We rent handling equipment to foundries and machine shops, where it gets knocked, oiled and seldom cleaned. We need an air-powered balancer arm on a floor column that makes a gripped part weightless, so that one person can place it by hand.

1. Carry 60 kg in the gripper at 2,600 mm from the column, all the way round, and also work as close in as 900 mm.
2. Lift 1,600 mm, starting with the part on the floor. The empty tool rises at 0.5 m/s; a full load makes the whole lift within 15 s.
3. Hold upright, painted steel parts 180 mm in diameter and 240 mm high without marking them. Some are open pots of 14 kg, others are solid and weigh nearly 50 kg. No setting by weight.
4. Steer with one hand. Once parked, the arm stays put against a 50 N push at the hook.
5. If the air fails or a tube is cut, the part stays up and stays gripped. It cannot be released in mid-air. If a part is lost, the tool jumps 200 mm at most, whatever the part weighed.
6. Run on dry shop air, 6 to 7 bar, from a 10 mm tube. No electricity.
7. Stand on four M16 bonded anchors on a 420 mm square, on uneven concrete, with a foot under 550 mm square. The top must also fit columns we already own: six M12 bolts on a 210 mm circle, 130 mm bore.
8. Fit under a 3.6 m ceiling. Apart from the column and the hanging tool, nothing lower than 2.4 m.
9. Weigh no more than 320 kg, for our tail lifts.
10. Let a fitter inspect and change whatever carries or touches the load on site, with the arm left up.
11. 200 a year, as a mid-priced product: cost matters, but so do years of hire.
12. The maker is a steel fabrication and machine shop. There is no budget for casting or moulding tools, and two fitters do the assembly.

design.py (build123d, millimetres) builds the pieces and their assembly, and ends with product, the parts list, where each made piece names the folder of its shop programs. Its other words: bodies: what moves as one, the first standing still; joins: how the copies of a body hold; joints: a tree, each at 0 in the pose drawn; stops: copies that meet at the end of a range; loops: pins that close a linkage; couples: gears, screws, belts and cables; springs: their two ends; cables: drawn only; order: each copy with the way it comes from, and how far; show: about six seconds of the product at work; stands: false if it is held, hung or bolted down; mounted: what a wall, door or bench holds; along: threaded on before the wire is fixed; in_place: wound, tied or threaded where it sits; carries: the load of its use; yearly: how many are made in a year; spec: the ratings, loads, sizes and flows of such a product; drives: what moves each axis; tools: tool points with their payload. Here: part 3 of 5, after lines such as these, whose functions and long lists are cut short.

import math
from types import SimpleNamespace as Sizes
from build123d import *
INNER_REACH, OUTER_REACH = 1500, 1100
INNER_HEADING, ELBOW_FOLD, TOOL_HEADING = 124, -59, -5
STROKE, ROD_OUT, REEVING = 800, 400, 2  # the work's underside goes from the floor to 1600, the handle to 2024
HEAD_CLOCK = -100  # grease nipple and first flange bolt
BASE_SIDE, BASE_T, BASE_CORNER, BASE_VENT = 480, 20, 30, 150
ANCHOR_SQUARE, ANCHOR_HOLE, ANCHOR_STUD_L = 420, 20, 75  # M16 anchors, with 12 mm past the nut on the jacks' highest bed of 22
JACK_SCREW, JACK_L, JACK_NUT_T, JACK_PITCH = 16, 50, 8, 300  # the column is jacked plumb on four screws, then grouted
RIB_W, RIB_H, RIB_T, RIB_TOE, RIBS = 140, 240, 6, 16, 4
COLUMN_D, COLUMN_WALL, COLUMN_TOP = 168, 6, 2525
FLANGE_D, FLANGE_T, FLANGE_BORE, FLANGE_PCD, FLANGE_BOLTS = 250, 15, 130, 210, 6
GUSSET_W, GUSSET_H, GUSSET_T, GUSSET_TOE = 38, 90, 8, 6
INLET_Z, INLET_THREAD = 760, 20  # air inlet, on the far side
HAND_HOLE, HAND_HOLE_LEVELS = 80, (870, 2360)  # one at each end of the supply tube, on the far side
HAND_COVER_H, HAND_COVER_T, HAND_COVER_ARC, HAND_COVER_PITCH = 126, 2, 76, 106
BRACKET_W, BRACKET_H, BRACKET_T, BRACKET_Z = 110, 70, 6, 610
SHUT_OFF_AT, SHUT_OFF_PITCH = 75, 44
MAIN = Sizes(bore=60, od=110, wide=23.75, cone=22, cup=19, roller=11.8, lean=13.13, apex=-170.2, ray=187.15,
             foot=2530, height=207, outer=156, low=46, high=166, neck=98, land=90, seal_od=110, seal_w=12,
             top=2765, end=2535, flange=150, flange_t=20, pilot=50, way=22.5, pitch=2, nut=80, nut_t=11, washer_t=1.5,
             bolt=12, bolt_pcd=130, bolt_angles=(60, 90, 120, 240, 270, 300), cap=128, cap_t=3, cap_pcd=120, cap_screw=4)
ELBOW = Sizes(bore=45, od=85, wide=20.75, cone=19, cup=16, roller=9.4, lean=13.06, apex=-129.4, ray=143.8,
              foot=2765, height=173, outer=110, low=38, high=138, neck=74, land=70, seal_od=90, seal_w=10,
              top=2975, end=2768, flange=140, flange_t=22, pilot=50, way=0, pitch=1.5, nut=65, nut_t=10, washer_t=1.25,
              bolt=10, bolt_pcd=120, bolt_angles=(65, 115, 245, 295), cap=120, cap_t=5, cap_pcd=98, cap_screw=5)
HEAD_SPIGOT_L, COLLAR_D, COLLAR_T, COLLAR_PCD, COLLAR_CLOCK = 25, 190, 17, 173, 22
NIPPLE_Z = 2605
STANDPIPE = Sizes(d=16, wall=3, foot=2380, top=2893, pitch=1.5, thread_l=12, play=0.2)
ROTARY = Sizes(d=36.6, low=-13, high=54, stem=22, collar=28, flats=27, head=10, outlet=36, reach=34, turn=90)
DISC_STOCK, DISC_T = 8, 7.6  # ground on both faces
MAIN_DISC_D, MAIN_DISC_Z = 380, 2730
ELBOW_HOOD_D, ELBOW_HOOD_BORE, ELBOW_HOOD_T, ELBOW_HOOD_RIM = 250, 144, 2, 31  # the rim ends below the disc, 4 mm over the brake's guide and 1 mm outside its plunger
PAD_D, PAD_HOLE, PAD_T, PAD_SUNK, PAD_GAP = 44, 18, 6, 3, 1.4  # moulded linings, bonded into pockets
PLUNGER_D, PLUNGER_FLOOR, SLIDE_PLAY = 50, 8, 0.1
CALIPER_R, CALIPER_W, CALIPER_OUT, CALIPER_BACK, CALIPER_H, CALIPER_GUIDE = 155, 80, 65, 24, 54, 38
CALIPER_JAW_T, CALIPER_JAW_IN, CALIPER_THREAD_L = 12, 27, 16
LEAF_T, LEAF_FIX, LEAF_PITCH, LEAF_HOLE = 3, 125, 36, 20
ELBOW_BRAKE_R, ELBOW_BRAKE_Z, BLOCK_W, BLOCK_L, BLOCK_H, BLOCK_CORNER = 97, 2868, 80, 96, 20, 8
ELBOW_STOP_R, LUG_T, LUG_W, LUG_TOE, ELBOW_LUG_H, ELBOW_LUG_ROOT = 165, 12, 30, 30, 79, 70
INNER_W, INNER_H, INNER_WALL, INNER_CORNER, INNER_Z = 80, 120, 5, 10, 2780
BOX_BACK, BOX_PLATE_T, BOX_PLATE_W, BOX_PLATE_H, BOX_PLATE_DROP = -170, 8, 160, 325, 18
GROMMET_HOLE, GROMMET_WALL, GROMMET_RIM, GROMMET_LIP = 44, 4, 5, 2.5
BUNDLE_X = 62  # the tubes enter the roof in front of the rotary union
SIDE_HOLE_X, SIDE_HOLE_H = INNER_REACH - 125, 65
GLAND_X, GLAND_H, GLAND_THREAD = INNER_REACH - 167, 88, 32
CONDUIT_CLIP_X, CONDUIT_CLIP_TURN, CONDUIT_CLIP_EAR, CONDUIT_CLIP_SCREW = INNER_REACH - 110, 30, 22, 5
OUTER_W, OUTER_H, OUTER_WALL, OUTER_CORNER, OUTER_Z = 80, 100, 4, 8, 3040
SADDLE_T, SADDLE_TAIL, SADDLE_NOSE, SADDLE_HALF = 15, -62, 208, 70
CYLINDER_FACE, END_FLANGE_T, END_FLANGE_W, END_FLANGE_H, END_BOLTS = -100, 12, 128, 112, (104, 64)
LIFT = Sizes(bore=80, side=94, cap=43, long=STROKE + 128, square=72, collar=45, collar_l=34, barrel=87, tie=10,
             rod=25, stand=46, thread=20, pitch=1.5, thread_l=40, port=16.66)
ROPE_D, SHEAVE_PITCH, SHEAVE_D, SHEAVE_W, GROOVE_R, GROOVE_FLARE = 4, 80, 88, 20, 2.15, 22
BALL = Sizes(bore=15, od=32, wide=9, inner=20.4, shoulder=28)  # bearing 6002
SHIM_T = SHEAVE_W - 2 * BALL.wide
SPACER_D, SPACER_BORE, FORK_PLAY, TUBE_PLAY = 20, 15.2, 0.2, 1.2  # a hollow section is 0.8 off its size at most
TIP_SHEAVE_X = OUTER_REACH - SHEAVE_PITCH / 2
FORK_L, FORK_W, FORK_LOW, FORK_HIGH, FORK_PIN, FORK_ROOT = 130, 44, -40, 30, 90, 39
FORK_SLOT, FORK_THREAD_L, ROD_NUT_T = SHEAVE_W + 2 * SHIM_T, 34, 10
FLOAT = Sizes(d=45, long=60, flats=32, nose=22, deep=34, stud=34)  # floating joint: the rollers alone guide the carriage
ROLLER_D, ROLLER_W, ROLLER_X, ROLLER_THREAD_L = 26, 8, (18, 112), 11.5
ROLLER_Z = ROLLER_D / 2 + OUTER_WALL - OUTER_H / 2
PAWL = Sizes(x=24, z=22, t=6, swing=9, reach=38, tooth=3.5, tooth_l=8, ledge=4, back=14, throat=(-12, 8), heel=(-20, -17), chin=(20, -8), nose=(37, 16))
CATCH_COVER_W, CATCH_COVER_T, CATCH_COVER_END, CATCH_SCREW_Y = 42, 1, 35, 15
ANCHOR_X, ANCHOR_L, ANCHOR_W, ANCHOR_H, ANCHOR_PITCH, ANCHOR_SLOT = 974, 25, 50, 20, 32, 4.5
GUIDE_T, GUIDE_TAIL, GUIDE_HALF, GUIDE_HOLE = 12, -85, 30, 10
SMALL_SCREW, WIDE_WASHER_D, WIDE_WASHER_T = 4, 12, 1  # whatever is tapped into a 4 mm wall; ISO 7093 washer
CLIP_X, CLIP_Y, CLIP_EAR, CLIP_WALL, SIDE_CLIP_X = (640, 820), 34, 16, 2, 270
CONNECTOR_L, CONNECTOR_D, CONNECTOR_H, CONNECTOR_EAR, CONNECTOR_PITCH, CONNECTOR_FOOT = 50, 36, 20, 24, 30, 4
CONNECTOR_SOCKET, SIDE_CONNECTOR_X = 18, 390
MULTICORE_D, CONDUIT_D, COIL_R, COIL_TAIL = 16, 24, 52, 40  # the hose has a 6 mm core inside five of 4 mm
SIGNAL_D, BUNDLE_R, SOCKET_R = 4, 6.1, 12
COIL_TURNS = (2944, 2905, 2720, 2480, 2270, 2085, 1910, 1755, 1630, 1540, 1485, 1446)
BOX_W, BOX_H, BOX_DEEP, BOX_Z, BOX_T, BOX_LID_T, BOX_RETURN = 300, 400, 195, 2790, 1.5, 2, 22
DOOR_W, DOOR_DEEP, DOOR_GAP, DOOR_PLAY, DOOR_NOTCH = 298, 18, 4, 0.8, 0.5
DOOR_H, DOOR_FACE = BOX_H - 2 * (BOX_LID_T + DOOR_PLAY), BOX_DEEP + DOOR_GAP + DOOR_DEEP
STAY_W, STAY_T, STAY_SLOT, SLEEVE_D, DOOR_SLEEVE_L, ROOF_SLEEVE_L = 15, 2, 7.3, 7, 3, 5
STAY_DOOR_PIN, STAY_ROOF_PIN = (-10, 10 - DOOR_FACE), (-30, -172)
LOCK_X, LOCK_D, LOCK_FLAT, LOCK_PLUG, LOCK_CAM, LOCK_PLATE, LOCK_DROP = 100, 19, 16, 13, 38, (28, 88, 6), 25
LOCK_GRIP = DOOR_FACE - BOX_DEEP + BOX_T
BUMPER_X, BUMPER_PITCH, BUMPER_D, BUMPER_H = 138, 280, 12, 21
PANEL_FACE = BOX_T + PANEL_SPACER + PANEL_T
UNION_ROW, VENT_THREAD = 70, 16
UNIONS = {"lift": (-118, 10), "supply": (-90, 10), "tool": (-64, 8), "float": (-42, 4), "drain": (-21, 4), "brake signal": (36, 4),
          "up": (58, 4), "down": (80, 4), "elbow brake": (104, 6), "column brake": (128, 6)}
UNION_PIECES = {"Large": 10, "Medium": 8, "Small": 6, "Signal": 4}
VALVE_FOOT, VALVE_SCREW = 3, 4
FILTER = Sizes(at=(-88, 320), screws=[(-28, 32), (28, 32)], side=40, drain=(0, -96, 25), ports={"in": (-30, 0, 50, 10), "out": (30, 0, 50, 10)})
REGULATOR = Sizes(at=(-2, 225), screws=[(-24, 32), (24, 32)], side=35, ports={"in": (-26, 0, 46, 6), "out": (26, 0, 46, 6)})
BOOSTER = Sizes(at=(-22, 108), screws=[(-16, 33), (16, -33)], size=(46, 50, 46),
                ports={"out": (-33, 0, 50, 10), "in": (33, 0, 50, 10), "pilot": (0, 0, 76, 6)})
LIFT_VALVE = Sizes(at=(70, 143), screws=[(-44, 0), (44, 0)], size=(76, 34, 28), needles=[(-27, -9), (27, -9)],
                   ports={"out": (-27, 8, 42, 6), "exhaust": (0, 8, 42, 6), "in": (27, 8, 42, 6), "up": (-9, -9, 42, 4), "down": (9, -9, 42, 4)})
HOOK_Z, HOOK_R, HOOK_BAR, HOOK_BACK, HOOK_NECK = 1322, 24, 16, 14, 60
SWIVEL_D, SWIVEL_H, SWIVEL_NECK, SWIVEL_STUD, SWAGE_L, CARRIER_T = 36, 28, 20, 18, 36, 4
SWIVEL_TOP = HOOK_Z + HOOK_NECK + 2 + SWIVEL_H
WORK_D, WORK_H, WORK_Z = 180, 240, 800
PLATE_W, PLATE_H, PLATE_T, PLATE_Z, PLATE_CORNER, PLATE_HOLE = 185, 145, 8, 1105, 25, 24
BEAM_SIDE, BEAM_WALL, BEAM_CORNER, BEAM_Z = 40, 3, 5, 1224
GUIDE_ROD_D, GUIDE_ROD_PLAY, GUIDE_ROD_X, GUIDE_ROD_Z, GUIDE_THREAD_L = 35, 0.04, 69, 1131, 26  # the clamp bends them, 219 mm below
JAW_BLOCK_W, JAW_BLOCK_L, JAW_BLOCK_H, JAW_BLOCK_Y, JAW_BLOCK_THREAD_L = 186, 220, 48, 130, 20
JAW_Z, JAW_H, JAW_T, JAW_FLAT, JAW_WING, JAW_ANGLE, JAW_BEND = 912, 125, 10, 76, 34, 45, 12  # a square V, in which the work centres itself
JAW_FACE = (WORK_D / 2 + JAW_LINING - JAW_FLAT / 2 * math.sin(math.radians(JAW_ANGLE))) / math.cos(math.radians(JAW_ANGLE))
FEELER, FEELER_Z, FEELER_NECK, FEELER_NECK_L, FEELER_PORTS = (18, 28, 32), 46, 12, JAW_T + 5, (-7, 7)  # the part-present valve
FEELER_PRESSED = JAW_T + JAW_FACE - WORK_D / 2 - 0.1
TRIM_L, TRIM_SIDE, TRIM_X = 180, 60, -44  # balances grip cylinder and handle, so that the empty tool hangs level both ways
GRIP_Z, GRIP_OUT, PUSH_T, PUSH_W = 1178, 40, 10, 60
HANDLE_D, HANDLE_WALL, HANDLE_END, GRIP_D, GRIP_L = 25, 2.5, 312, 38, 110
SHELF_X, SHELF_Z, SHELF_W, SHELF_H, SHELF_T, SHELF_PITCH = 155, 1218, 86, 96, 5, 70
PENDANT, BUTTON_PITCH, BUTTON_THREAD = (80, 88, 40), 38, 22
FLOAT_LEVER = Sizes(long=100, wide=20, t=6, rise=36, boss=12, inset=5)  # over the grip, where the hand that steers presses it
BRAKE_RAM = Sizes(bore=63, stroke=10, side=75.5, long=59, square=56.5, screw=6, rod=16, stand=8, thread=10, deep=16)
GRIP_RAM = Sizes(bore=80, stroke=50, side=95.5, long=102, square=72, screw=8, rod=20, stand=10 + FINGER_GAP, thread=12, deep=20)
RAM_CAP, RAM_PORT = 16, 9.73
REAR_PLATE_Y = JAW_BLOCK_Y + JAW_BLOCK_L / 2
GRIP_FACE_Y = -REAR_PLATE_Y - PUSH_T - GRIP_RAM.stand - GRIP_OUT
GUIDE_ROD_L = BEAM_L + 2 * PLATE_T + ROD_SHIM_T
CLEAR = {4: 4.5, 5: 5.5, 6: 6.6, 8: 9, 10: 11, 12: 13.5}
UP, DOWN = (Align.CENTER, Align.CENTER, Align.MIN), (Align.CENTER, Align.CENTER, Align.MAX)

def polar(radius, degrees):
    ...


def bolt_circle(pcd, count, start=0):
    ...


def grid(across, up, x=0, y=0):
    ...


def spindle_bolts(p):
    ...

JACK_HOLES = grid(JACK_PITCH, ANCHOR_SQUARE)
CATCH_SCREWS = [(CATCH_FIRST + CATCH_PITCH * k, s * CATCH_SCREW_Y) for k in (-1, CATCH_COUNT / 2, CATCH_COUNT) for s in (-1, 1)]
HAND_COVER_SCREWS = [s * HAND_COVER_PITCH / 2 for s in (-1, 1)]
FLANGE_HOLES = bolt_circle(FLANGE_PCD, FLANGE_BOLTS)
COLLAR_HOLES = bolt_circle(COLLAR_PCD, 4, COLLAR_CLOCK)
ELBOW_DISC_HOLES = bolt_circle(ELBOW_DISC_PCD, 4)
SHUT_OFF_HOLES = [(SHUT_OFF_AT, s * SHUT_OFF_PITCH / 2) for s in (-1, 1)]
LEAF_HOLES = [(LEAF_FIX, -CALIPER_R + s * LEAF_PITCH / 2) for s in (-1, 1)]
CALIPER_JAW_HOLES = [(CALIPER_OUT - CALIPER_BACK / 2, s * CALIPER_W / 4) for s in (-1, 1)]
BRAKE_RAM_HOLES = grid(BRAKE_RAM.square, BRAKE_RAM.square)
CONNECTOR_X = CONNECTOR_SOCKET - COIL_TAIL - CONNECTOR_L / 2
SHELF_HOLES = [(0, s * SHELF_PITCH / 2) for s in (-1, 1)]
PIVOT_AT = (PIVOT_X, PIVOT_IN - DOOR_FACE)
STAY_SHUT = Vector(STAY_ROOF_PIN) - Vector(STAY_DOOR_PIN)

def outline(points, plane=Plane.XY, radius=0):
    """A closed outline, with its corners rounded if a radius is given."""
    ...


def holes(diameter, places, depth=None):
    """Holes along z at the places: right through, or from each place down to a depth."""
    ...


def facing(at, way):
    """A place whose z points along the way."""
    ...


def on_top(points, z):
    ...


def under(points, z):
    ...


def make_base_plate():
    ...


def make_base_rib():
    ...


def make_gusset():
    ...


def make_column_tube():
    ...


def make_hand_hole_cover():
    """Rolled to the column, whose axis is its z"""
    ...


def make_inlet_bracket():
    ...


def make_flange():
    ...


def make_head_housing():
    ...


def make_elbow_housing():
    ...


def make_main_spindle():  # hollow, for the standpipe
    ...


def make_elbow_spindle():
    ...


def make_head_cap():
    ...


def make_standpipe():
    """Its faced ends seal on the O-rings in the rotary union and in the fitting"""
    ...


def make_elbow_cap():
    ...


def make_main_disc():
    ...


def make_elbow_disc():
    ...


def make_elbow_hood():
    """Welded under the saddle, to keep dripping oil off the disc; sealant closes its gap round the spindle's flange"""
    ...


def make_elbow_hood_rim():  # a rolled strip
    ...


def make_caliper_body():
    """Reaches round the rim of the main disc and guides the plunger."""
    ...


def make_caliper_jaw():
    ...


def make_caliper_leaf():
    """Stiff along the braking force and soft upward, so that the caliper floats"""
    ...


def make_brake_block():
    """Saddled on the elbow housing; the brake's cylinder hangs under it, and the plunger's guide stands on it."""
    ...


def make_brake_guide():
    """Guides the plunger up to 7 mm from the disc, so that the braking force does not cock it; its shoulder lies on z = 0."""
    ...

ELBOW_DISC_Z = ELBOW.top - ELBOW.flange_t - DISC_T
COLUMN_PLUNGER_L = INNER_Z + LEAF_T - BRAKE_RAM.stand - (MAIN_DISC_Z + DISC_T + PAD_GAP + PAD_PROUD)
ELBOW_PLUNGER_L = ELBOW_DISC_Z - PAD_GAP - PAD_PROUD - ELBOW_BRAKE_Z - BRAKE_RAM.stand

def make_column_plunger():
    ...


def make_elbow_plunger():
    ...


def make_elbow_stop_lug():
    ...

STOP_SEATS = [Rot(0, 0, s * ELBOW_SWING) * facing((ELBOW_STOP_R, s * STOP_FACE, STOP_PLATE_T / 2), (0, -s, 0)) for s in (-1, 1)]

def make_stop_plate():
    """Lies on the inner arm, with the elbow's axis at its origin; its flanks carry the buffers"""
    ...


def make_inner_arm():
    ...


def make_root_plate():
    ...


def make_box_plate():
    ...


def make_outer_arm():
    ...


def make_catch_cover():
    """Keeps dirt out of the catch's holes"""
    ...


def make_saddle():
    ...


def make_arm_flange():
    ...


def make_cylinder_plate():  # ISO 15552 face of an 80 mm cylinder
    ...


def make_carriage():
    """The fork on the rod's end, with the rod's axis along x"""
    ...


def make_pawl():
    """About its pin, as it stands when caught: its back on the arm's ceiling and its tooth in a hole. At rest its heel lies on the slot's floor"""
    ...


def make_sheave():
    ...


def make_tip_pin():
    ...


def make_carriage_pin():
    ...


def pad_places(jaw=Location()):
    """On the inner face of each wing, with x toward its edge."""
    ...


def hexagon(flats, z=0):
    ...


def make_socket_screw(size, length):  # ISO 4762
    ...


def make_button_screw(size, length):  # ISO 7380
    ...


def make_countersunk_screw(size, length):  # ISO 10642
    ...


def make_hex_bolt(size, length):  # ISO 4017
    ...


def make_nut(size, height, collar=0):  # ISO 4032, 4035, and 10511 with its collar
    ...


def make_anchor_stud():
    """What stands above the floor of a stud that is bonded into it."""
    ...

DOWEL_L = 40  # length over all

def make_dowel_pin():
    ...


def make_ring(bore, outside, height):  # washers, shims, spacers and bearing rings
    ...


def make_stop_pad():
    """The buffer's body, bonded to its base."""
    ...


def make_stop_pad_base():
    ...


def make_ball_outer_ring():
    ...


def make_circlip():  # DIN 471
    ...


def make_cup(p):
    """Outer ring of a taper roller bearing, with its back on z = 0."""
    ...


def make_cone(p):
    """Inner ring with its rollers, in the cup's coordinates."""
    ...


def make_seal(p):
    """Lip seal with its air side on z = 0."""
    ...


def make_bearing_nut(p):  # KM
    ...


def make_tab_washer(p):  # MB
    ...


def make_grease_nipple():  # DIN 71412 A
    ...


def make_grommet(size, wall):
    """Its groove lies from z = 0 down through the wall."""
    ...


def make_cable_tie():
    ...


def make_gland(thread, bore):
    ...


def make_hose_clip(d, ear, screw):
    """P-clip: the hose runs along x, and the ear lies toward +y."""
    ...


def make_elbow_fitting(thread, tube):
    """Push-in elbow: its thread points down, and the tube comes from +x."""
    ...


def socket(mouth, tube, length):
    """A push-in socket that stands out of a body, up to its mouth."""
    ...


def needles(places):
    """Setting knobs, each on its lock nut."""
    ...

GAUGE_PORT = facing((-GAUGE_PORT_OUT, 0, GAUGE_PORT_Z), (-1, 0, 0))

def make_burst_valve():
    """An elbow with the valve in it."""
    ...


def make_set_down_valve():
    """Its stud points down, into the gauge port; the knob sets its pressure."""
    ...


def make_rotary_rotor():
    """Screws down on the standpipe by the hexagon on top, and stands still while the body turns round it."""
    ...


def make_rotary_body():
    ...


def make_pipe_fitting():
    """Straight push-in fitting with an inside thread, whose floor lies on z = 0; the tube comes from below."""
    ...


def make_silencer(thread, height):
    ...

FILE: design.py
def make_union(tube):
    """Bulkhead union: its hexagon bears on z = 0, and its thread points down."""
    with BuildPart() as union:
        extrude(hexagon(tube + 11), amount=4)
        Cylinder(tube / 2 + 4, 18, align=DOWN)
        Cylinder(tube / 2 + 3, 12, align=UP)
        holes(tube + 0.2, [(0, 0)])
    return union.part


def make_panel_nut(thread):
    with BuildPart() as nut:
        extrude(hexagon(thread + 3), amount=4)
        holes(thread, [(0, 0)])
    return nut.part


# ================================================================ cylinders
def make_lift_cylinder():
    """Tie-rod cylinder: its front face lies on z = 0, the rod comes out at +z, and the ports face +y."""
    c, corners = LIFT, grid(LIFT.square, LIFT.square)
    with BuildPart() as body:
        with Locations((0, 0, -c.cap / 2), (0, 0, c.cap / 2 - c.long)):
            Box(c.side, c.side, c.cap)
        chamfer(body.edges().filter_by(Axis.Z), 4)
        with Locations((0, 0, -c.long / 2)):
            Cylinder(c.barrel / 2, c.long - 2 * c.cap)
            with Locations(*corners):
                Cylinder(c.tie / 2, c.long - 2 * c.cap)
            Cylinder(c.bore / 2, c.long - 2 * c.cap, mode=Mode.SUBTRACT)
        Cylinder(c.collar / 2, c.collar_l, align=UP)
        with BuildSketch(Plane.XY.offset(-c.long)):  # the cored pockets round the rear boss
            Circle(c.side / 2 - 6)
            Circle(c.collar / 2, mode=Mode.SUBTRACT)
            Rectangle(c.side, 5, rotation=45, mode=Mode.SUBTRACT)
            Rectangle(c.side, 5, rotation=-45, mode=Mode.SUBTRACT)
        extrude(amount=8, mode=Mode.SUBTRACT)
        holes(c.rod + 0.2, [(0, 0, c.collar_l)], c.collar_l + c.cap)
        holes(10, [*on_top(corners, 0), *under(corners, -c.long)], 16)
        holes(16, under(corners, -c.long), 3)
        holes(c.port, [facing((0, c.side / 2, z), (0, 1, 0)) for z in (-c.cap / 2, c.cap / 2 - c.long)], 10)
    return body.part


def make_piston_rod():
    c = LIFT
    with BuildPart() as rod:
        with Locations((0, 0, c.cap - c.long)):
            Cylinder(c.bore / 2 - 0.1, c.long - 2 * c.cap - STROKE, align=UP)
            Cylinder(c.rod / 2, c.long - c.cap + c.stand, align=UP)
        with Locations((22, 0, c.stand), (-22, 0, c.stand)):
            Box(22, c.rod, 8, align=DOWN, mode=Mode.SUBTRACT)
        with Locations((0, 0, c.stand)):
            Cylinder(c.thread / 2, c.thread_l, align=UP)
        chamfer(rod.edges().group_by(Axis.Z)[-1], 1)
    return rod.part


def make_floating_joint():
    f = FLOAT
    with BuildPart() as joint:
        extrude(hexagon(f.flats), amount=f.nose)
        with Locations((0, 0, f.nose)):
            Cylinder(f.d / 2, f.long - f.nose, align=UP)
        chamfer(joint.edges().filter_by(GeomType.CIRCLE), 2)
        with Locations((0, 0, f.long)):
            Cylinder(LIFT.thread / 2, f.stud, align=UP)
        chamfer(joint.edges().group_by(Axis.Z)[-1], 1)
        holes(LIFT.thread, under([(0, 0)], 0), f.deep)
    return joint.part


def ram_ports(c):
    """Front and rear port of a compact cylinder."""
    return [Plane(origin=(0, c.side / 2, z), x_dir=(0, 0, -1), z_dir=(0, 1, 0)).location for z in (-RAM_CAP / 2, RAM_CAP / 2 - c.long)]


def make_ram_body(c):
    """Compact cylinder: its front face lies on z = 0, the rod comes out at +z, and the ports face +y."""
    with BuildPart() as body:
        with BuildSketch():
            RectangleRounded(c.side, c.side, c.side / 10)
            with Locations((c.side / 2, 0), (-c.side / 2, 0), (0, -c.side / 2)):
                Rectangle(5, 5, mode=Mode.SUBTRACT)  # sensor grooves
        extrude(amount=-c.long)
        holes(c.bore, [(0, 0, -RAM_CAP)], c.long - 2 * RAM_CAP)
        holes(c.rod + 0.2, [(0, 0, 0)], RAM_CAP)
        holes(c.screw + 0.5, grid(c.square, c.square))
        holes(12, under([(0, 0)], -c.long), 2)
        holes(RAM_PORT, ram_ports(c), 7.5)
    return body.part


def make_ram_rod(c):
    with BuildPart() as rod:
        with Locations((0, 0, RAM_CAP - c.long)):
            Cylinder(c.bore / 2 - 0.1, c.long - 2 * RAM_CAP - c.stroke, align=UP)
            Cylinder(c.rod / 2, c.long - RAM_CAP + c.stand, align=UP)
        holes(c.thread, [(0, 0, c.stand)], c.deep)
    return rod.part


def make_roller_stud():
    with BuildPart() as stud:
        revolve(outline([(0, -9), (3, -9), (3, 0), (6, 0), (6, 1), (5, 1), (5, 1 + ROLLER_W), (6, 1 + ROLLER_W), (6, 3 + ROLLER_W), (0, 3 + ROLLER_W)], Plane.XZ), Axis.Z)
        extrude(hexagon(4, 3 + ROLLER_W), amount=-4, mode=Mode.SUBTRACT)
    return stud.part


def make_roller_wheel():
    with BuildPart() as wheel:
        with Locations((0, 0, 1.05)):
            Cylinder(ROLLER_D / 2, ROLLER_W - 0.1, align=UP)
        fillet(wheel.edges().filter_by(GeomType.CIRCLE), 1)
        holes(10.1, [(0, 0)])
    return wheel.part


# ================================================================ valves, each with its push-in fittings
def valve_fittings(v, foot):
    """The foot with its screw holes, and a push-in fitting at each port."""
    with Locations((0, (foot[1] + foot[2]) / 2, 0)):
        Box(foot[0], foot[2] - foot[1], VALVE_FOOT, align=UP)
    for x, y, out, tube in v.ports.values():
        with Locations((x, y, out)):
            Cylinder(tube / 2 + 3, 30, align=DOWN)
        holes(tube + 0.2, [(x, y, out)], 12)
    holes(CLEAR[VALVE_SCREW], v.screws)


def regulator_body(v, knob):
    """A square body with its port block, knob and gauge."""
    Box(v.side, v.side + 4, v.side + 6, align=UP)
    with Locations((0, -4, 10)):
        Box(v.side + 24, 32, 22, align=UP)
    with Locations(facing((0, v.side / 2, 25), (0, 1, 0))):
        Cylinder(knob / 2 - 3, 14, align=UP)
        with Locations((0, 0, 14)):
            Cylinder(knob / 2, 24, align=UP)
    with Locations((0, 0, v.side + 6)):
        Cylinder(17, 16, align=UP)
    holes(29, [(0, 0, v.side + 22)], 2)


def make_filter_regulator():
    with BuildPart() as unit:
        regulator_body(FILTER, 30)
        with Locations(facing((0, -FILTER.side / 2, 25), (0, -1, 0))):
            Cone(17, 14, 62, align=UP)
            Cylinder(5, 76, align=UP)
        holes(SIGNAL_D + 0.2, [facing(FILTER.drain, (0, -1, 0))], 10)
        valve_fittings(FILTER, (72, -10, 40))
    return unit.part


def make_precision_regulator():
    with BuildPart() as unit:
        regulator_body(REGULATOR, 26)
        valve_fittings(REGULATOR, (64, -10, 40))
    return unit.part


def make_vessel(v):
    with BuildPart() as unit:
        with Locations(facing((0, 0, v.d / 2 + 2), (1, 0, 0))):
            Cylinder(v.d / 2, v.long)
        fillet(unit.edges().filter_by(GeomType.CIRCLE), v.d / 3)
        valve_fittings(v, (2 * v.screws[1][0] + 12, -v.d / 3, v.d / 3))
    return unit.part


def make_block_valve(v):
    with BuildPart() as unit:
        Box(*v.size, align=UP)
        fillet(unit.edges().filter_by(Axis.Z), 3)
        reach = [max(abs(s[k]) + 6 for s in v.screws) for k in (0, 1)]
        valve_fittings(v, (2 * reach[0], -reach[1], reach[1]))
    return unit.part


def make_lift_valve():
    """The two needles set the speeds of lifting and lowering."""
    with BuildPart() as unit:
        add(make_block_valve(LIFT_VALVE))
        needles(on_top(LIFT_VALVE.needles, LIFT_VALVE.size[2]))
    return unit.part


def make_booster():
    with BuildPart() as unit:
        Box(*BOOSTER.size, align=UP)
        with Locations((0, 0, 12)):
            Box(BOOSTER.size[0] + 26, 20, 20, align=UP)
        with Locations((0, 0, BOOSTER.size[2])):
            Cone(22, 14, 16, align=UP)
        valve_fittings(BOOSTER, (BOOSTER.size[0], -40, 40))
    return unit.part


def make_shut_off_valve():
    """Its ports lie along y; the knob takes a padlock."""
    with BuildPart() as unit:
        Box(40, 30, 40, align=UP)
        Box(24, SHUT_OFF_PITCH + 12, CONNECTOR_FOOT, align=UP)
        with Locations(facing((0, 0, 26), (0, 1, 0))):
            Cylinder(8, 34)
        with Locations((0, 0, 40)):
            Cylinder(16, 10, align=UP)
            Box(44, 10, 24, align=UP)
        holes(6, [facing((14, 0, 57), (0, 1, 0))])
        holes(10.2, [facing((0, s * 17, 26), (0, s, 0)) for s in (-1, 1)], 12)
        holes(CLEAR[5], [(0, y) for _, y in SHUT_OFF_HOLES])
    return unit.part


PENDANT_INLET = facing((-22, PENDANT[1] / 2 + 14, PENDANT[2] / 2), (0, 1, 0))
PENDANT_STOP = facing((20, PENDANT[1] / 2, PENDANT[2] / 2), (0, 1, 0))
BUTTON_SEATS = [*on_top(grid(BUTTON_PITCH, BUTTON_PITCH), PENDANT[2]), PENDANT_STOP]
PENDANT_RELEASE = facing((20, -PENDANT[1] / 2 - 6, PENDANT[2] / 2), (0, -1, 0))
PENDANT_OUTLETS = {"ready": 4, "set down": 4, "release": 4, "grip": 4, "air": 6}  # from the bottom up, with their tubes' diameters


def pendant_outlet(name):
    return facing((-PENDANT[0] / 2 - 10, 16 * (list(PENDANT_OUTLETS).index(name) - 2), PENDANT[2] / 2), (-1, 0, 0))


def make_pendant():
    """The handle's valve block: up, down, grip and brake in front, the stop on top, a shrouded release button below, and the float lever."""
    f, side, over_grip = FLOAT_LEVER, PENDANT[0] / 2, -SHELF_T - HANDLE_D / 2
    root, edge, far = side + f.inset, over_grip - f.wide / 2, over_grip + f.wide / 2
    with BuildPart() as unit:
        Box(*PENDANT, align=UP)
        fillet(unit.edges().filter_by(Axis.Z), 6)
        with Locations((side - f.boss, f.rise, 2)):
            Box(2 * f.boss + f.inset, f.boss, f.wide, align=(Align.MIN, Align.CENTER, Align.MIN))
        extrude(outline([(root, edge), (root + f.long, edge), (root + f.long, far), (root + 2 * f.boss, far), (root + f.boss, f.boss), (root, f.boss)],
                        Plane.XZ.offset(-f.rise), radius=3), amount=f.t / 2, both=True)
        with Locations(PENDANT_INLET):
            Cylinder(MULTICORE_D / 2 + 4, 16, align=DOWN)
        holes(MULTICORE_D + 0.2, [PENDANT_INLET], 14)
        for name, tube in PENDANT_OUTLETS.items():
            socket(pendant_outlet(name), tube, 12)
        with Locations(PENDANT_RELEASE):
            Cylinder(9, 6, align=DOWN)
        holes(14, [PENDANT_RELEASE], 3)
        holes(BUTTON_THREAD, BUTTON_SEATS, 4)
        holes(5, under(SHELF_HOLES, 0), 10)
    return unit.part


def feeler_port(k):
    return facing((0, FEELER_PORTS[k], -FEELER[2] - 8), (0, 0, -1))


def make_feeler():
    with BuildPart() as unit:
        Box(*FEELER, align=DOWN)
        fillet(unit.edges().filter_by(Axis.Z), 2)
        Cylinder(FEELER_NECK / 2, FEELER_NECK_L, align=UP)
        Cylinder(3, FEELER_PRESSED, align=UP)
        for k in (0, 1):
            socket(feeler_port(k), SIGNAL_D, 10)
    return unit.part


def make_button():
    with BuildPart() as button:
        revolve(outline([(0, -4), (BUTTON_THREAD / 2, -4), (BUTTON_THREAD / 2, 0), (14, 0), (14, 7), (11, 7), (11, 10), (9, 12), (0, 12)], Plane.XZ), Axis.Z)
    return button.part


def make_stop_button():
    r = BUTTON_THREAD / 2
    with BuildPart() as button:
        revolve(outline([(0, -4), (r, -4), (r, 0), (14, 0), (14, 5), (9, 5), (9, 10), (15, 10), (15, 15), (10, 18), (0, 18)], Plane.XZ), Axis.Z)
    return button.part


# ================================================================ lock, hook, grip and coil
def make_lock_body():
    with BuildPart() as body:
        Cylinder(LOCK_D / 2, LOCK_GRIP - 0.1, align=DOWN)
        Box(LOCK_D, LOCK_FLAT, 2 * LOCK_GRIP, mode=Mode.INTERSECT)
        with BuildSketch():
            with Locations((0, LOCK_DROP)):
                SlotOverall(LOCK_PLATE[1], LOCK_PLATE[0], rotation=90)
        extrude(amount=LOCK_PLATE[2])
        chamfer(body.edges().group_by(Axis.Z)[-1], 2)
        with BuildSketch(Plane.XY.offset(LOCK_PLATE[2])):
            with Locations((0, LOCK_DROP + 12)):
                SlotOverall(46, 14, rotation=90)
        extrude(amount=-3, mode=Mode.SUBTRACT)
        holes(LOCK_PLUG + 0.1, [(0, 0)])
        holes(LOCK_PLUG + 5.1, [(0, 0, LOCK_PLATE[2])], 3)
    return body.part


def make_lock_plug():
    with BuildPart() as plug:
        Cylinder(LOCK_PLUG / 2, LOCK_GRIP, align=DOWN)
        Cylinder(LOCK_PLUG / 2, LOCK_PLATE[2], align=UP)
        with Locations((0, 0, LOCK_PLATE[2] - 3)):
            Cylinder(LOCK_PLUG / 2 + 2.5, 4, align=UP)
        with Locations((0, 0, -LOCK_GRIP)):
            Box(8, 8, 1.9, align=DOWN)
        with Locations((0, 0, LOCK_PLATE[2])):
            Box(2.3, 8, 16, mode=Mode.SUBTRACT)
        holes(5, under([(0, 0)], -LOCK_GRIP - 1.9), 9)
    return plug.part


def make_lock_cam():
    with BuildPart() as cam:
        with BuildSketch():
            SlotCenterPoint((LOCK_CAM / 2 - 4, 0), (0, 0), 16)
            Rectangle(8.1, 8.1, mode=Mode.SUBTRACT)
        extrude(amount=2)
    return cam.part


def make_bumper():
    with BuildPart() as bumper:
        Cone(0.42 * BUMPER_D, BUMPER_D / 2, BUMPER_H, align=DOWN)
    return bumper.part


def make_hook():
    """Its origin is the middle of the bowl; the case on its stem holds the thrust bearing, under a threaded neck."""
    r, turn = HOOK_BAR / 2, 55
    back = 30
    neck = HOOK_R / (1 - math.cos(math.radians(turn))) - back
    with BuildPart() as hook:
        with BuildLine(Plane.XZ) as path:
            CenterArc((0, 0), HOOK_R, 180, 180)
            Line((HOOK_R, 0), (HOOK_R, HOOK_BACK))
            CenterArc((HOOK_R - back, HOOK_BACK), back, 0, turn)
            rise = HOOK_BACK + (back + neck) * math.sin(math.radians(turn))
            CenterArc((neck, rise), neck, 180, turn)
        with BuildSketch():
            with Locations((-HOOK_R, 0)):
                Circle(r)
        sweep(path=path.line)
        with Locations((-HOOK_R, 0, 0)):
            Cone(r, r / 2, 9, align=UP)
        with Locations((0, 0, rise)):
            Cylinder(r, HOOK_NECK + 4 - rise, align=UP)
        case, neck_r, top = SWIVEL_D / 2, SWIVEL_NECK / 2, SWIVEL_TOP - HOOK_Z
        revolve(outline([(0, top - SWIVEL_H), (case - 4, top - SWIVEL_H), (case, top + 6 - SWIVEL_H), (case, top - 1), (case - 1, top), (neck_r, top),
                         (neck_r, top + SWIVEL_STUD), (6.05, top + SWIVEL_STUD), (6.05, top - 10), (13.05, top - 10), (13.05, top - 18.1), (0, top - 18.1)],
                        Plane.XZ), Axis.Z)
    return hook.part


def make_swivel():
    """The stud that is swaged on the rope; its head carries the thrust bearing in the hook's case, whose top is its origin."""
    top = SWIVEL_STUD + SWAGE_L
    with BuildPart() as terminal:
        revolve(outline([(0, -18), (13, -18), (13, -10), (6, -10), (6, SWIVEL_STUD + 2), (4.5, SWIVEL_STUD + 4), (4.5, top), (ROPE_D / 2 + 0.05, top),
                         (ROPE_D / 2 + 0.05, SWIVEL_STUD), (0, SWIVEL_STUD)], Plane.XZ), Axis.Z)
    return terminal.part


def make_hook_latch():
    """A spring tongue from the hook's neck to the inside of its tip."""
    with BuildPart() as latch:
        extrude(outline([(-17.6, 7), (-16.9, 6.6), (-2.2, 40.9), (-2.7, 41.7)], Plane.XZ), amount=4, both=True)
    return latch.part


def make_grip():
    with BuildPart() as grip:
        r, bore = GRIP_D / 2, 0.97 * HANDLE_D / 2  # stretched over the tube
        revolve(outline([(bore, 0), (r + 2, 0), (r + 2, 5), (r - 2, 9), (r, GRIP_L / 2), (r - 1, GRIP_L - 4), (r - 5, GRIP_L), (0, GRIP_L),
                         (0, GRIP_L - 4), (bore, GRIP_L - 4)], Plane.XZ), Axis.Z)
    return grip.part


def make_workpiece():
    with BuildPart() as shell:
        Cylinder(WORK_D / 2, WORK_H, align=UP)
        fillet(shell.edges().filter_by(GeomType.CIRCLE), 8)
        holes(WORK_D - 24, [(0, 0, WORK_H)], WORK_H - 12)
    return shell.part


COIL_TOP = OUTER_Z - OUTER_H / 2 - GUIDE_T - CONNECTOR_H
COIL_FOOT = SWIVEL_TOP + CARRIER_T + CONNECTOR_H


def make_coil():
    """Right-hand coil round the rope, hanging as its weight stretches it; z = 0 is its lower end."""
    start, end = INNER_HEADING + ELBOW_FOLD + 90, TOOL_HEADING - 90 - 360 * (len(COIL_TURNS) - 1)
    marks = [(start, COIL_TOP), *((-360 * k, z) for k, z in enumerate(COIL_TURNS)), (end, COIL_FOOT)]
    points = []
    for (a, za), (b, zb) in zip(marks, marks[1:]):
        steps = round((a - b) / 90)
        points += [Vector(*polar(COIL_R, a + (b - a) * k / steps), za + (zb - za) * k / steps - COIL_FOOT) for k in range(steps)]
    points.append(Vector(*polar(COIL_R, end), 0))
    ways = [Vector(polar(1, start - 90)), *(Vector(b.X - a.X, b.Y - a.Y, (b.Z - a.Z) * 2 / math.pi).normalized() for a, b in zip(points, points[2:])),
            Vector(polar(1, end - 90))]
    with BuildPart() as coil:
        with BuildLine() as path:
            Line(points[0] - ways[0] * COIL_TAIL, points[0])
            for p, q, u, v in zip(points, points[1:], ways, ways[1:]):  # each quarter turn is two arcs that meet tangentially
                chord, bend = q - p, 2 * (1 - u.dot(v))
                reach = (math.sqrt(chord.dot(u + v) ** 2 + bend * chord.dot(chord)) - chord.dot(u + v)) / bend
                middle = (p + q + (u - v) * reach) / 2
                TangentArc(p, middle, tangent=u)
                TangentArc(q, middle, tangent=-v)
            Line(points[-1], points[-1] + ways[-1] * COIL_TAIL)
        with BuildSketch(Plane(points[0] - ways[0] * COIL_TAIL, z_dir=ways[0])):
            Circle(MULTICORE_D / 2)
        sweep(path=path.wire())
    return coil.part


# ================================================================ places
FRONT, FLIP, ALONG_X = Rot(90, 0, 0), Rot(180, 0, 0), Plane.YZ.location  # FRONT: x right, y up, z toward -y
WORLD, HEAD, INNER = Location(), Rot(0, 0, HEAD_CLOCK), Rot(0, 0, INNER_HEADING)
INLET = Rot(0, 0, 90)
BRACKET = INLET * Pos(COLUMN_D / 2, BRACKET_T / 2, BRACKET_Z) * FRONT
KNEE = INNER * Pos(INNER_REACH, 0, 0)
FOLD = KNEE * Rot(0, 0, ELBOW_FOLD)
OUTER = FOLD * Pos(0, 0, OUTER_Z)
BARREL = OUTER * Pos(CYLINDER_FACE, 0, 0) * ALONG_X
FLOATING = BARREL * Pos(0, 0, LIFT.stand + ROD_OUT + ROD_NUT_T)
FORK = OUTER * Pos(CYLINDER_FACE + LIFT.stand + ROD_OUT + FLOAT.long + 2 * ROD_NUT_T, 0, 0)
FORK_AXLE, TIP_AXLE = FORK * Pos(FORK_PIN, 0, 0) * FRONT, OUTER * Pos(TIP_SHEAVE_X, 0, 0) * FRONT
AXLES = (FORK_AXLE, TIP_AXLE)
PAWL_AXLE = FORK * Pos(PAWL.x, 0, PAWL.z) * FRONT
ROLLER_PLACES = [FORK * Plane((x, s * FORK_W / 2, ROLLER_Z), x_dir=(0, 0, -1), z_dir=(0, s, 0)).location for x in ROLLER_X for s in (-1, 1)]
ANCHOR = OUTER * Pos(ANCHOR_X, 0, OUTER_WALL - OUTER_H / 2)
GUIDE = OUTER * Pos(OUTER_REACH, 0, -OUTER_H / 2 - GUIDE_T)
CLIPS = [*(OUTER * Pos(x, CLIP_Y, -OUTER_H / 2) * FLIP for x in CLIP_X), OUTER * Pos(SIDE_CLIP_X, OUTER_W / 2, 0) * Rot(-90, 0, 0)]

CONDUIT_CLIP = INNER * Pos(CONDUIT_CLIP_X, 0, INNER_Z) * Rot(0, 0, CONDUIT_CLIP_TURN - 90) * FLIP * Pos(0, -CONDUIT_CLIP_EAR, 0)
TOOL = Pos((FOLD * Pos(OUTER_REACH, 0, 0)).position) * Rot(0, 0, TOOL_HEADING)
CONNECTORS = [OUTER * Pos(SIDE_CONNECTOR_X, OUTER_W / 2, 0) * Rot(-90, 0, 0), GUIDE * Pos(CONNECTOR_X, COIL_R, 0) * FLIP,
              TOOL * Pos(CONNECTOR_X, -COIL_R, SWIVEL_TOP + CARRIER_T)]
CALIPER = INNER * Pos(0, -CALIPER_R, INNER_Z) * Rot(0, 0, -90)
COLUMN_BRAKE = CALIPER * Pos(0, 0, LEAF_T) * FLIP
ELBOW_BRAKE = KNEE * Pos(ELBOW_BRAKE_R, 0, ELBOW_BRAKE_Z)
STOP_PLATE = KNEE * Pos(0, 0, INNER_Z + INNER_H)
ELBOW_LUG = FOLD * Pos(ELBOW_STOP_R, LUG_T / 2, ELBOW.top - ELBOW_LUG_H) * FRONT
TOP_GROMMET = INNER * Pos(BUNDLE_X, 0, INNER_Z + INNER_H)
TIE = INNER * facing((-135, 92, 2776), (-7, -1, -2))
SIDE_GROMMET = INNER * facing((SIDE_HOLE_X, INNER_W / 2, INNER_Z + SIDE_HOLE_H), (0, 1, 0))
CONDUIT_GLAND = INNER * facing((GLAND_X, -INNER_W / 2, INNER_Z + GLAND_H), (0, -1, 0))
HAND_COVERS = [INLET * Pos(0, 0, level) for level in HAND_HOLE_LEVELS]
PIPE_FOOT = Pos(0, 0, STANDPIPE.foot)
ROTARY_PLACE = INNER * Pos(0, 0, INNER_Z + INNER_H) * Rot(0, 0, ROTARY.turn)
INLET_GLAND = INLET * facing((COLUMN_D / 2, 0, INLET_Z), (1, 0, 0))
BOX = INNER * Pos(BOX_BACK, 0, BOX_Z) * Rot(0, 0, -90)
PANEL = BOX * Pos(0, -PANEL_FACE, 0) * FRONT
DOOR = BOX * Pos(0, -DOOR_FACE, BOX_H / 2) * FRONT
LOCK = DOOR * Pos(LOCK_X, -LOCK_DROP, 0)
STAY_Z = BOX_H - BOX_LID_T - ROOF_SLEEVE_L
STAY = BOX * Pos(*STAY_DOOR_PIN, STAY_Z) * Rot(0, 0, Vector(1, 0).get_signed_angle(STAY_SHUT, Vector(0, 0, 1)))
DOOR_PIVOTS = [BOX * place for place in (*under([PIVOT_AT], 0), *on_top([PIVOT_AT], BOX_H))]
STAY_PINS = [BOX * Pos(*STAY_DOOR_PIN, (BOX_H + DOOR_H) / 2), BOX * Pos(*STAY_ROOF_PIN, BOX_H)]
STAY_WASHERS = [STAY_PINS[0] * Pos(0, 0, -BOX_T - DOOR_SLEEVE_L) * FLIP, STAY_PINS[1] * Pos(0, 0, -BOX_LID_T - ROOF_SLEEVE_L) * FLIP]
PIVOT_GRIP = BOX_LID_T + BOX_T + 2 * DOOR_PLAY
UNION_PLACES = {tube: [BOX * Pos(x, -UNION_ROW, 0) for x, d in UNIONS.values() if d == tube] for tube in UNION_PIECES.values()}
JAW_SIDES = (TOOL, TOOL * Rot(0, 0, 180))  # the moving jaw, then the fixed one
JAW_BLOCKS = [side * Pos(0, -JAW_BLOCK_Y, GUIDE_ROD_Z) for side in JAW_SIDES]
JAWS = [side * Pos(0, -JAW_FACE, JAW_Z) for side in JAW_SIDES]
GRIP = TOOL * Plane(origin=(0, GRIP_FACE_Y, GRIP_Z), x_dir=(0, 0, -1), z_dir=(0, 1, 0)).location
PUSH = JAW_BLOCKS[0] * Pos(0, -JAW_BLOCK_L / 2, 0) * FRONT
FEELER_PLACE = JAWS[1] * Pos(0, -JAW_T, FEELER_Z) * Rot(-90, 0, 0)
BEAM_FLANK = TOOL * Plane(origin=(-BEAM_SIDE / 2, 0, BEAM_Z), x_dir=(0, -1, 0), z_dir=(-1, 0, 0)).location
TRIM = TOOL * Pos(TRIM_X, REAR_PLATE_Y + PLATE_T, GRIP_Z + GRIP_RAM.square / 2) * Rot(-90, 0, 0)
SHELF = TOOL * Pos(SHELF_X, -HANDLE_D / 2, SHELF_Z) * FRONT
HANDLE_VALVE = SHELF * Pos(0, 0, SHELF_T)
ROD_ENDS = [TOOL * facing((s * GUIDE_ROD_X, y, GUIDE_ROD_Z), (0, way, 0)) for y, way in ((GRIP_FACE_Y, -1), (GRIP_FACE_Y + GUIDE_ROD_L, 1)) for s in (-1, 1)]
LIFT_PORTS = [BARREL * Plane(origin=(0, LIFT.side / 2, z), x_dir=(0, 0, 1), z_dir=(0, 1, 0)).location for z in (-LIFT.cap / 2, LIFT.cap / 2 - LIFT.long)]
BURST_VALVE = LIFT_PORTS[0] * Rot(0, 0, -85)
SET_DOWN_PLACE = BURST_VALVE * Plane(origin=GAUGE_PORT.position, x_dir=(0, 1, 0), z_dir=(-1, 0, 0)).location
SMALL_ELBOWS = [COLUMN_BRAKE * ram_ports(BRAKE_RAM)[1] * Rot(0, 0, 180), ELBOW_BRAKE * ram_ports(BRAKE_RAM)[1] * Rot(0, 0, 90)]
SPEED_CONTROL = GRIP * ram_ports(GRIP_RAM)[0] * Rot(0, 0, 75)
GRIP_CHECK_PLACE = GRIP * ram_ports(GRIP_RAM)[1] * Rot(0, 0, 90)
PAD_POCKETS = [COLUMN_BRAKE * Pos(0, 0, BRAKE_RAM.stand + COLUMN_PLUNGER_L), CALIPER * Pos(0, 0, -CALIPER_H), ELBOW_BRAKE * Pos(0, 0, BRAKE_RAM.stand + ELBOW_PLUNGER_L)]
PADS = [place for jaw in JAWS for place in pad_places(jaw)]


def bearing_places(p, frame):
    return [frame * Pos(0, 0, p.foot + p.high), frame * Pos(0, 0, p.foot + p.low) * FLIP]


def washer_place(p, frame):
    return frame * Pos(0, 0, p.foot + p.low - p.wide) * FLIP


def on_beam(valve):
    return BEAM_FLANK * Pos(-valve.at[0], 0, 0)


def copies(piece, places, frame=WORLD):
    return [frame * place * piece for place in places]


if __name__ == "__main__":
    assembly = Compound(children=[
        # ---- column
        WORLD * make_base_plate(),  # Base plate-1
        *copies(make_base_rib(), [Rot(0, 0, 360 * k / RIBS) * Pos(COLUMN_D / 2, RIB_T / 2, BASE_T) * FRONT for k in range(RIBS)]),  # Base rib
        *copies(make_ring(17, 40, 6), on_top(grid(ANCHOR_SQUARE, ANCHOR_SQUARE), BASE_T)),  # Anchor washer
        *copies(make_anchor_stud(), on_top(grid(ANCHOR_SQUARE, ANCHOR_SQUARE), 0)),  # Anchor stud
        *copies(make_nut(16, 14.8), on_top(grid(ANCHOR_SQUARE, ANCHOR_SQUARE), BASE_T + 6)),  # Anchor nut
        *copies(make_hex_bolt(JACK_SCREW, JACK_L), on_top(JACK_HOLES, JACK_L)),  # Jack screw
        *copies(make_nut(JACK_SCREW, JACK_NUT_T), on_top(JACK_HOLES, BASE_T)),  # Jack nut
        INLET * Pos(0, 0, BASE_T) * make_column_tube(),  # Column tube-1
        BRACKET * make_inlet_bracket(),  # Inlet bracket-1
        BRACKET * Pos(SHUT_OFF_AT, 0, BRACKET_T) * make_shut_off_valve(),  # Shut-off valve-1
        *copies(make_socket_screw(5, 10), on_top(SHUT_OFF_HOLES, BRACKET_T + CONNECTOR_FOOT), BRACKET),  # Shut-off screw
        INLET_GLAND * make_gland(INLET_THREAD, 10.4),  # Inlet gland-1
        *copies(make_hand_hole_cover(), HAND_COVERS),  # Hand hole cover
        *copies(make_button_screw(5, 8), [cover * facing((COLUMN_D / 2 + HAND_COVER_T, 0, z), (1, 0, 0)) for cover in HAND_COVERS for z in HAND_COVER_SCREWS]),  # Hand hole screw
        *copies(make_gusset(), [Rot(0, 0, 360 * (k + 0.5) / FLANGE_BOLTS) * Pos(COLUMN_D / 2, -GUSSET_T / 2, COLUMN_TOP) * Rot(-90, 0, 0) for k in range(FLANGE_BOLTS)], HEAD),  # Gusset
        *copies(make_flange(), [Pos(0, 0, COLUMN_TOP), Pos(0, 0, COLUMN_TOP + FLANGE_T)], HEAD),  # Flange
        *copies(make_ring(13, 24, 2.5), [*under(FLANGE_HOLES, COLUMN_TOP), *on_top(FLANGE_HOLES, COLUMN_TOP + 2 * FLANGE_T)], HEAD),  # Flange washer
        *copies(make_hex_bolt(12, 50), on_top(FLANGE_HOLES, COLUMN_TOP + 2 * FLANGE_T + 2.5), HEAD),  # Flange bolt
        *copies(make_nut(12, 10.8), under(FLANGE_HOLES, COLUMN_TOP - 2.5), HEAD),  # Flange nut
        # ---- head
        HEAD * Pos(0, 0, MAIN.foot) * make_head_housing(),  # Head housing-1
        HEAD * facing((MAIN.outer / 2, 0, NIPPLE_Z), (1, 0, 0)) * make_grease_nipple(),  # Grease nipple-1
        *copies(make_cup(MAIN), bearing_places(MAIN, HEAD)),  # Main cup
        *copies(make_cone(MAIN), bearing_places(MAIN, INNER)),  # Main cone
        Pos(0, 0, MAIN.foot + MAIN.height - 1) * FLIP * make_seal(MAIN),  # Main seal-1
        HEAD * Pos(0, 0, MAIN_DISC_Z) * make_main_disc(),  # Main disc-1
        *copies(make_socket_screw(8, 25), under(COLLAR_HOLES, MAIN_DISC_Z - COLLAR_T), HEAD),  # Collar screw
        INNER * Pos(0, 0, MAIN.top) * make_main_spindle(),  # Main spindle-1
        washer_place(MAIN, INNER) * make_tab_washer(MAIN),  # Main tab washer-1
        washer_place(MAIN, INNER) * Pos(0, 0, MAIN.washer_t) * make_bearing_nut(MAIN),  # Main nut-1
        HEAD * Pos(0, 0, MAIN.foot) * FLIP * make_head_cap(),  # Head cap-1
        *copies(make_socket_screw(MAIN.cap_screw, 10), under(bolt_circle(MAIN.cap_pcd, 4, 45), MAIN.foot - MAIN.cap_t), HEAD),  # Head cap screw
        PIPE_FOOT * make_standpipe(),  # Standpipe-1
        PIPE_FOOT * make_pipe_fitting(),  # Standpipe fitting-1
        ROTARY_PLACE * make_rotary_rotor(),  # Rotary union rotor-1
        ROTARY_PLACE * make_rotary_body(),  # Rotary union body-1
        # ---- inner arm
        INNER * Pos(0, 0, INNER_Z + INNER_H / 2) * make_inner_arm(),  # Inner arm-1
        INNER * Pos(0, 0, MAIN.top) * make_root_plate(),  # Root plate-1
        *copies(make_socket_screw(MAIN.bolt, 35), on_top(spindle_bolts(MAIN), INNER_Z), INNER),  # Root screw
        BOX * Pos(0, BOX_PLATE_T, 0) * FRONT * make_box_plate(),  # Box plate-1
        STOP_PLATE * make_stop_plate(),  # Stop plate-1
        *copies(make_stop_pad(), STOP_SEATS, STOP_PLATE),  # Stop pad
        *copies(make_stop_pad_base(), STOP_SEATS, STOP_PLATE),  # Stop pad base
        *copies(make_grommet(GROMMET_HOLE, INNER_WALL), [TOP_GROMMET, SIDE_GROMMET, ROTARY_PLACE]),  # Grommet
        TIE * FRONT * make_cable_tie(),  # Cable tie-1
        CONDUIT_GLAND * make_gland(GLAND_THREAD, CONDUIT_D + 0.4),  # Conduit gland-1
        CONDUIT_CLIP * make_hose_clip(CONDUIT_D, CONDUIT_CLIP_EAR, CONDUIT_CLIP_SCREW),  # Conduit clip-1
        CONDUIT_CLIP * Pos(0, CONDUIT_CLIP_EAR, CLIP_WALL) * make_button_screw(CONDUIT_CLIP_SCREW, 8),  # Conduit clip screw-1
        # ---- column brake
        CALIPER * make_caliper_body(),  # Caliper body-1
        CALIPER * Rot(0, 0, 90) * make_caliper_leaf(),  # Caliper leaf-1
        *copies(make_socket_screw(8, 16), on_top(LEAF_HOLES, INNER_Z + LEAF_T), INNER),  # Leaf screw
        CALIPER * Pos(0, 0, -CALIPER_H - CALIPER_JAW_T) * make_caliper_jaw(),  # Caliper jaw-1
        *copies(make_socket_screw(8, 25), under(CALIPER_JAW_HOLES, -CALIPER_H - CALIPER_JAW_T), CALIPER),  # Caliper jaw screw
        COLUMN_BRAKE * make_ram_body(BRAKE_RAM),  # Column brake cylinder-1
        COLUMN_BRAKE * make_ram_rod(BRAKE_RAM),  # Column brake rod-1
        *copies(make_socket_screw(BRAKE_RAM.screw, 75), under(BRAKE_RAM_HOLES, -BRAKE_RAM.long), COLUMN_BRAKE),  # Column brake screw
        COLUMN_BRAKE * Pos(0, 0, BRAKE_RAM.stand) * make_column_plunger(),  # Column plunger-1
        COLUMN_BRAKE * Pos(0, 0, BRAKE_RAM.stand + PLUNGER_FLOOR) * make_socket_screw(BRAKE_RAM.thread, 20),  # Column plunger screw-1
        *copies(make_ring(PAD_HOLE, PAD_D, PAD_T), [place * Pos(0, 0, -PAD_SUNK) for place in PAD_POCKETS]),  # Brake pad
        *copies(make_elbow_fitting(RAM_PORT, 6), SMALL_ELBOWS),  # Push-in elbow
        # ---- elbow
        KNEE * Pos(0, 0, ELBOW.foot) * make_elbow_housing(),  # Elbow housing-1
        *copies(make_cup(ELBOW), bearing_places(ELBOW, KNEE)),  # Elbow cup
        *copies(make_cone(ELBOW), bearing_places(ELBOW, FOLD)),  # Elbow cone
        KNEE * Pos(0, 0, ELBOW.foot + ELBOW.height - 1) * FLIP * make_seal(ELBOW),  # Elbow seal-1
        FOLD * Pos(0, 0, ELBOW.top) * make_elbow_spindle(),  # Elbow spindle-1
        FOLD * Pos(0, 0, ELBOW_DISC_Z + DISC_T) * FLIP * make_elbow_disc(),  # Elbow disc-1
        *copies(make_countersunk_screw(6, 16), under(ELBOW_DISC_HOLES, ELBOW_DISC_Z), FOLD),  # Elbow disc screw
        washer_place(ELBOW, FOLD) * make_tab_washer(ELBOW),  # Elbow tab washer-1
        washer_place(ELBOW, FOLD) * Pos(0, 0, ELBOW.washer_t) * make_bearing_nut(ELBOW),  # Elbow nut-1
        KNEE * Pos(0, 0, ELBOW.foot) * FLIP * make_elbow_cap(),  # Elbow cap-1
        *copies(make_countersunk_screw(ELBOW.cap_screw, 12), under(bolt_circle(ELBOW.cap_pcd, 4, 45), ELBOW.foot - ELBOW.cap_t), KNEE),  # Elbow cap screw
        ELBOW_BRAKE * make_brake_block(),  # Brake block-1
        ELBOW_BRAKE * Pos(0, 0, BLOCK_H) * make_brake_guide(),  # Brake guide-1
        ELBOW_BRAKE * make_ram_body(BRAKE_RAM),  # Elbow brake cylinder-1
        ELBOW_BRAKE * make_ram_rod(BRAKE_RAM),  # Elbow brake rod-1
        *copies(make_socket_screw(BRAKE_RAM.screw, 75), under(BRAKE_RAM_HOLES, -BRAKE_RAM.long), ELBOW_BRAKE),  # Elbow brake screw
        ELBOW_BRAKE * Pos(0, 0, BRAKE_RAM.stand) * make_elbow_plunger(),  # Elbow plunger-1
        ELBOW_BRAKE * Pos(0, 0, BRAKE_RAM.stand + PLUNGER_FLOOR) * make_socket_screw(BRAKE_RAM.thread, 20),  # Elbow plunger screw-1
        # ---- outer arm
        OUTER * make_outer_arm(),  # Outer arm-1
        FOLD * Pos(0, 0, ELBOW.top) * make_saddle(),  # Saddle-1
        *copies(make_socket_screw(ELBOW.bolt, 35), on_top(spindle_bolts(ELBOW), ELBOW.top + SADDLE_T), FOLD),  # Saddle screw
        ELBOW_LUG * make_elbow_stop_lug(),  # Elbow stop lug-1
        FOLD * Pos(0, 0, ELBOW.top - ELBOW_HOOD_T) * make_elbow_hood(),  # Elbow hood-1
        FOLD * Pos(0, 0, ELBOW.top - ELBOW_HOOD_T - ELBOW_HOOD_RIM) * make_elbow_hood_rim(),  # Elbow hood rim-1
        BARREL * Pos(0, 0, END_FLANGE_T) * make_arm_flange(),  # Arm flange-1
        BARREL * make_cylinder_plate(),  # Cylinder plate-1
        *copies(make_countersunk_screw(10, 25), on_top(grid(LIFT.square, LIFT.square), END_FLANGE_T), BARREL),  # Cylinder screw
        *copies(make_socket_screw(8, 25), on_top(grid(*END_BOLTS), 2 * END_FLANGE_T), BARREL),  # Arm flange screw
        BARREL * make_lift_cylinder(),  # Lift cylinder-1
        BARREL * Pos(0, 0, ROD_OUT) * make_piston_rod(),  # Piston rod-1
        BURST_VALVE * make_burst_valve(),  # Burst valve-1
        SET_DOWN_PLACE * make_set_down_valve(),  # Set-down valve-1
        LIFT_PORTS[1] * make_silencer(LIFT.port, 18),  # Cylinder silencer-1
        *copies(make_nut(LIFT.thread, ROD_NUT_T), [Pos(0, 0, -ROD_NUT_T), Pos(0, 0, FLOAT.long)], FLOATING),  # Rod nut
        FLOATING * make_floating_joint(),  # Floating joint-1
        FORK * make_carriage(),  # Carriage-1
        PAWL_AXLE * Rot(0, 0, PAWL.swing) * Pos(0, 0, -PAWL.t / 2) * make_pawl(),  # Pawl-1
        PAWL_AXLE * Pos(0, 0, -DOWEL_L / 2) * make_dowel_pin(),  # Pawl pin-1
        OUTER * Pos(0, 0, OUTER_H / 2) * make_catch_cover(),  # Catch cover-1
        *copies(make_button_screw(SMALL_SCREW, 6), on_top(CATCH_SCREWS, OUTER_H / 2 + CATCH_COVER_T), OUTER),  # Catch cover screw
        *copies(make_roller_stud(), ROLLER_PLACES),  # Roller stud
        *copies(make_roller_wheel(), ROLLER_PLACES),  # Roller
        *copies(make_sheave(), [axle * Pos(0, 0, -SHEAVE_W / 2) for axle in AXLES]),  # Sheave
        *copies(make_ball_outer_ring(), [axle * Pos(0, 0, z) for axle in AXLES for z in (SHIM_T / 2, -SHEAVE_W / 2)]),  # Sheave outer ring
        *copies(make_ring(BALL.bore, BALL.inner, BALL.wide), [axle * Pos(0, 0, z) for axle in AXLES for z in (SHIM_T / 2, -SHEAVE_W / 2)]),  # Sheave inner ring
        *copies(make_ring(BALL.bore + 0.1, 21, SHIM_T), [*(axle * Pos(0, 0, -SHIM_T / 2) for axle in AXLES), FORK_AXLE * Pos(0, 0, SHEAVE_W / 2), FORK_AXLE * Pos(0, 0, -FORK_SLOT / 2)]),  # Support ring
        FORK_AXLE * FLIP * Pos(0, 0, -FORK_W / 2) * make_carriage_pin(),  # Carriage pin-1
        TIP_AXLE * FLIP * Pos(0, 0, -OUTER_W / 2) * make_tip_pin(),  # Tip pin-1
        *copies(make_circlip(), [axle * FLIP * Pos(0, 0, z) for axle, z in zip(AXLES, (FORK_W / 2 + FORK_PLAY, OUTER_W / 2 + TUBE_PLAY))]),  # Circlip
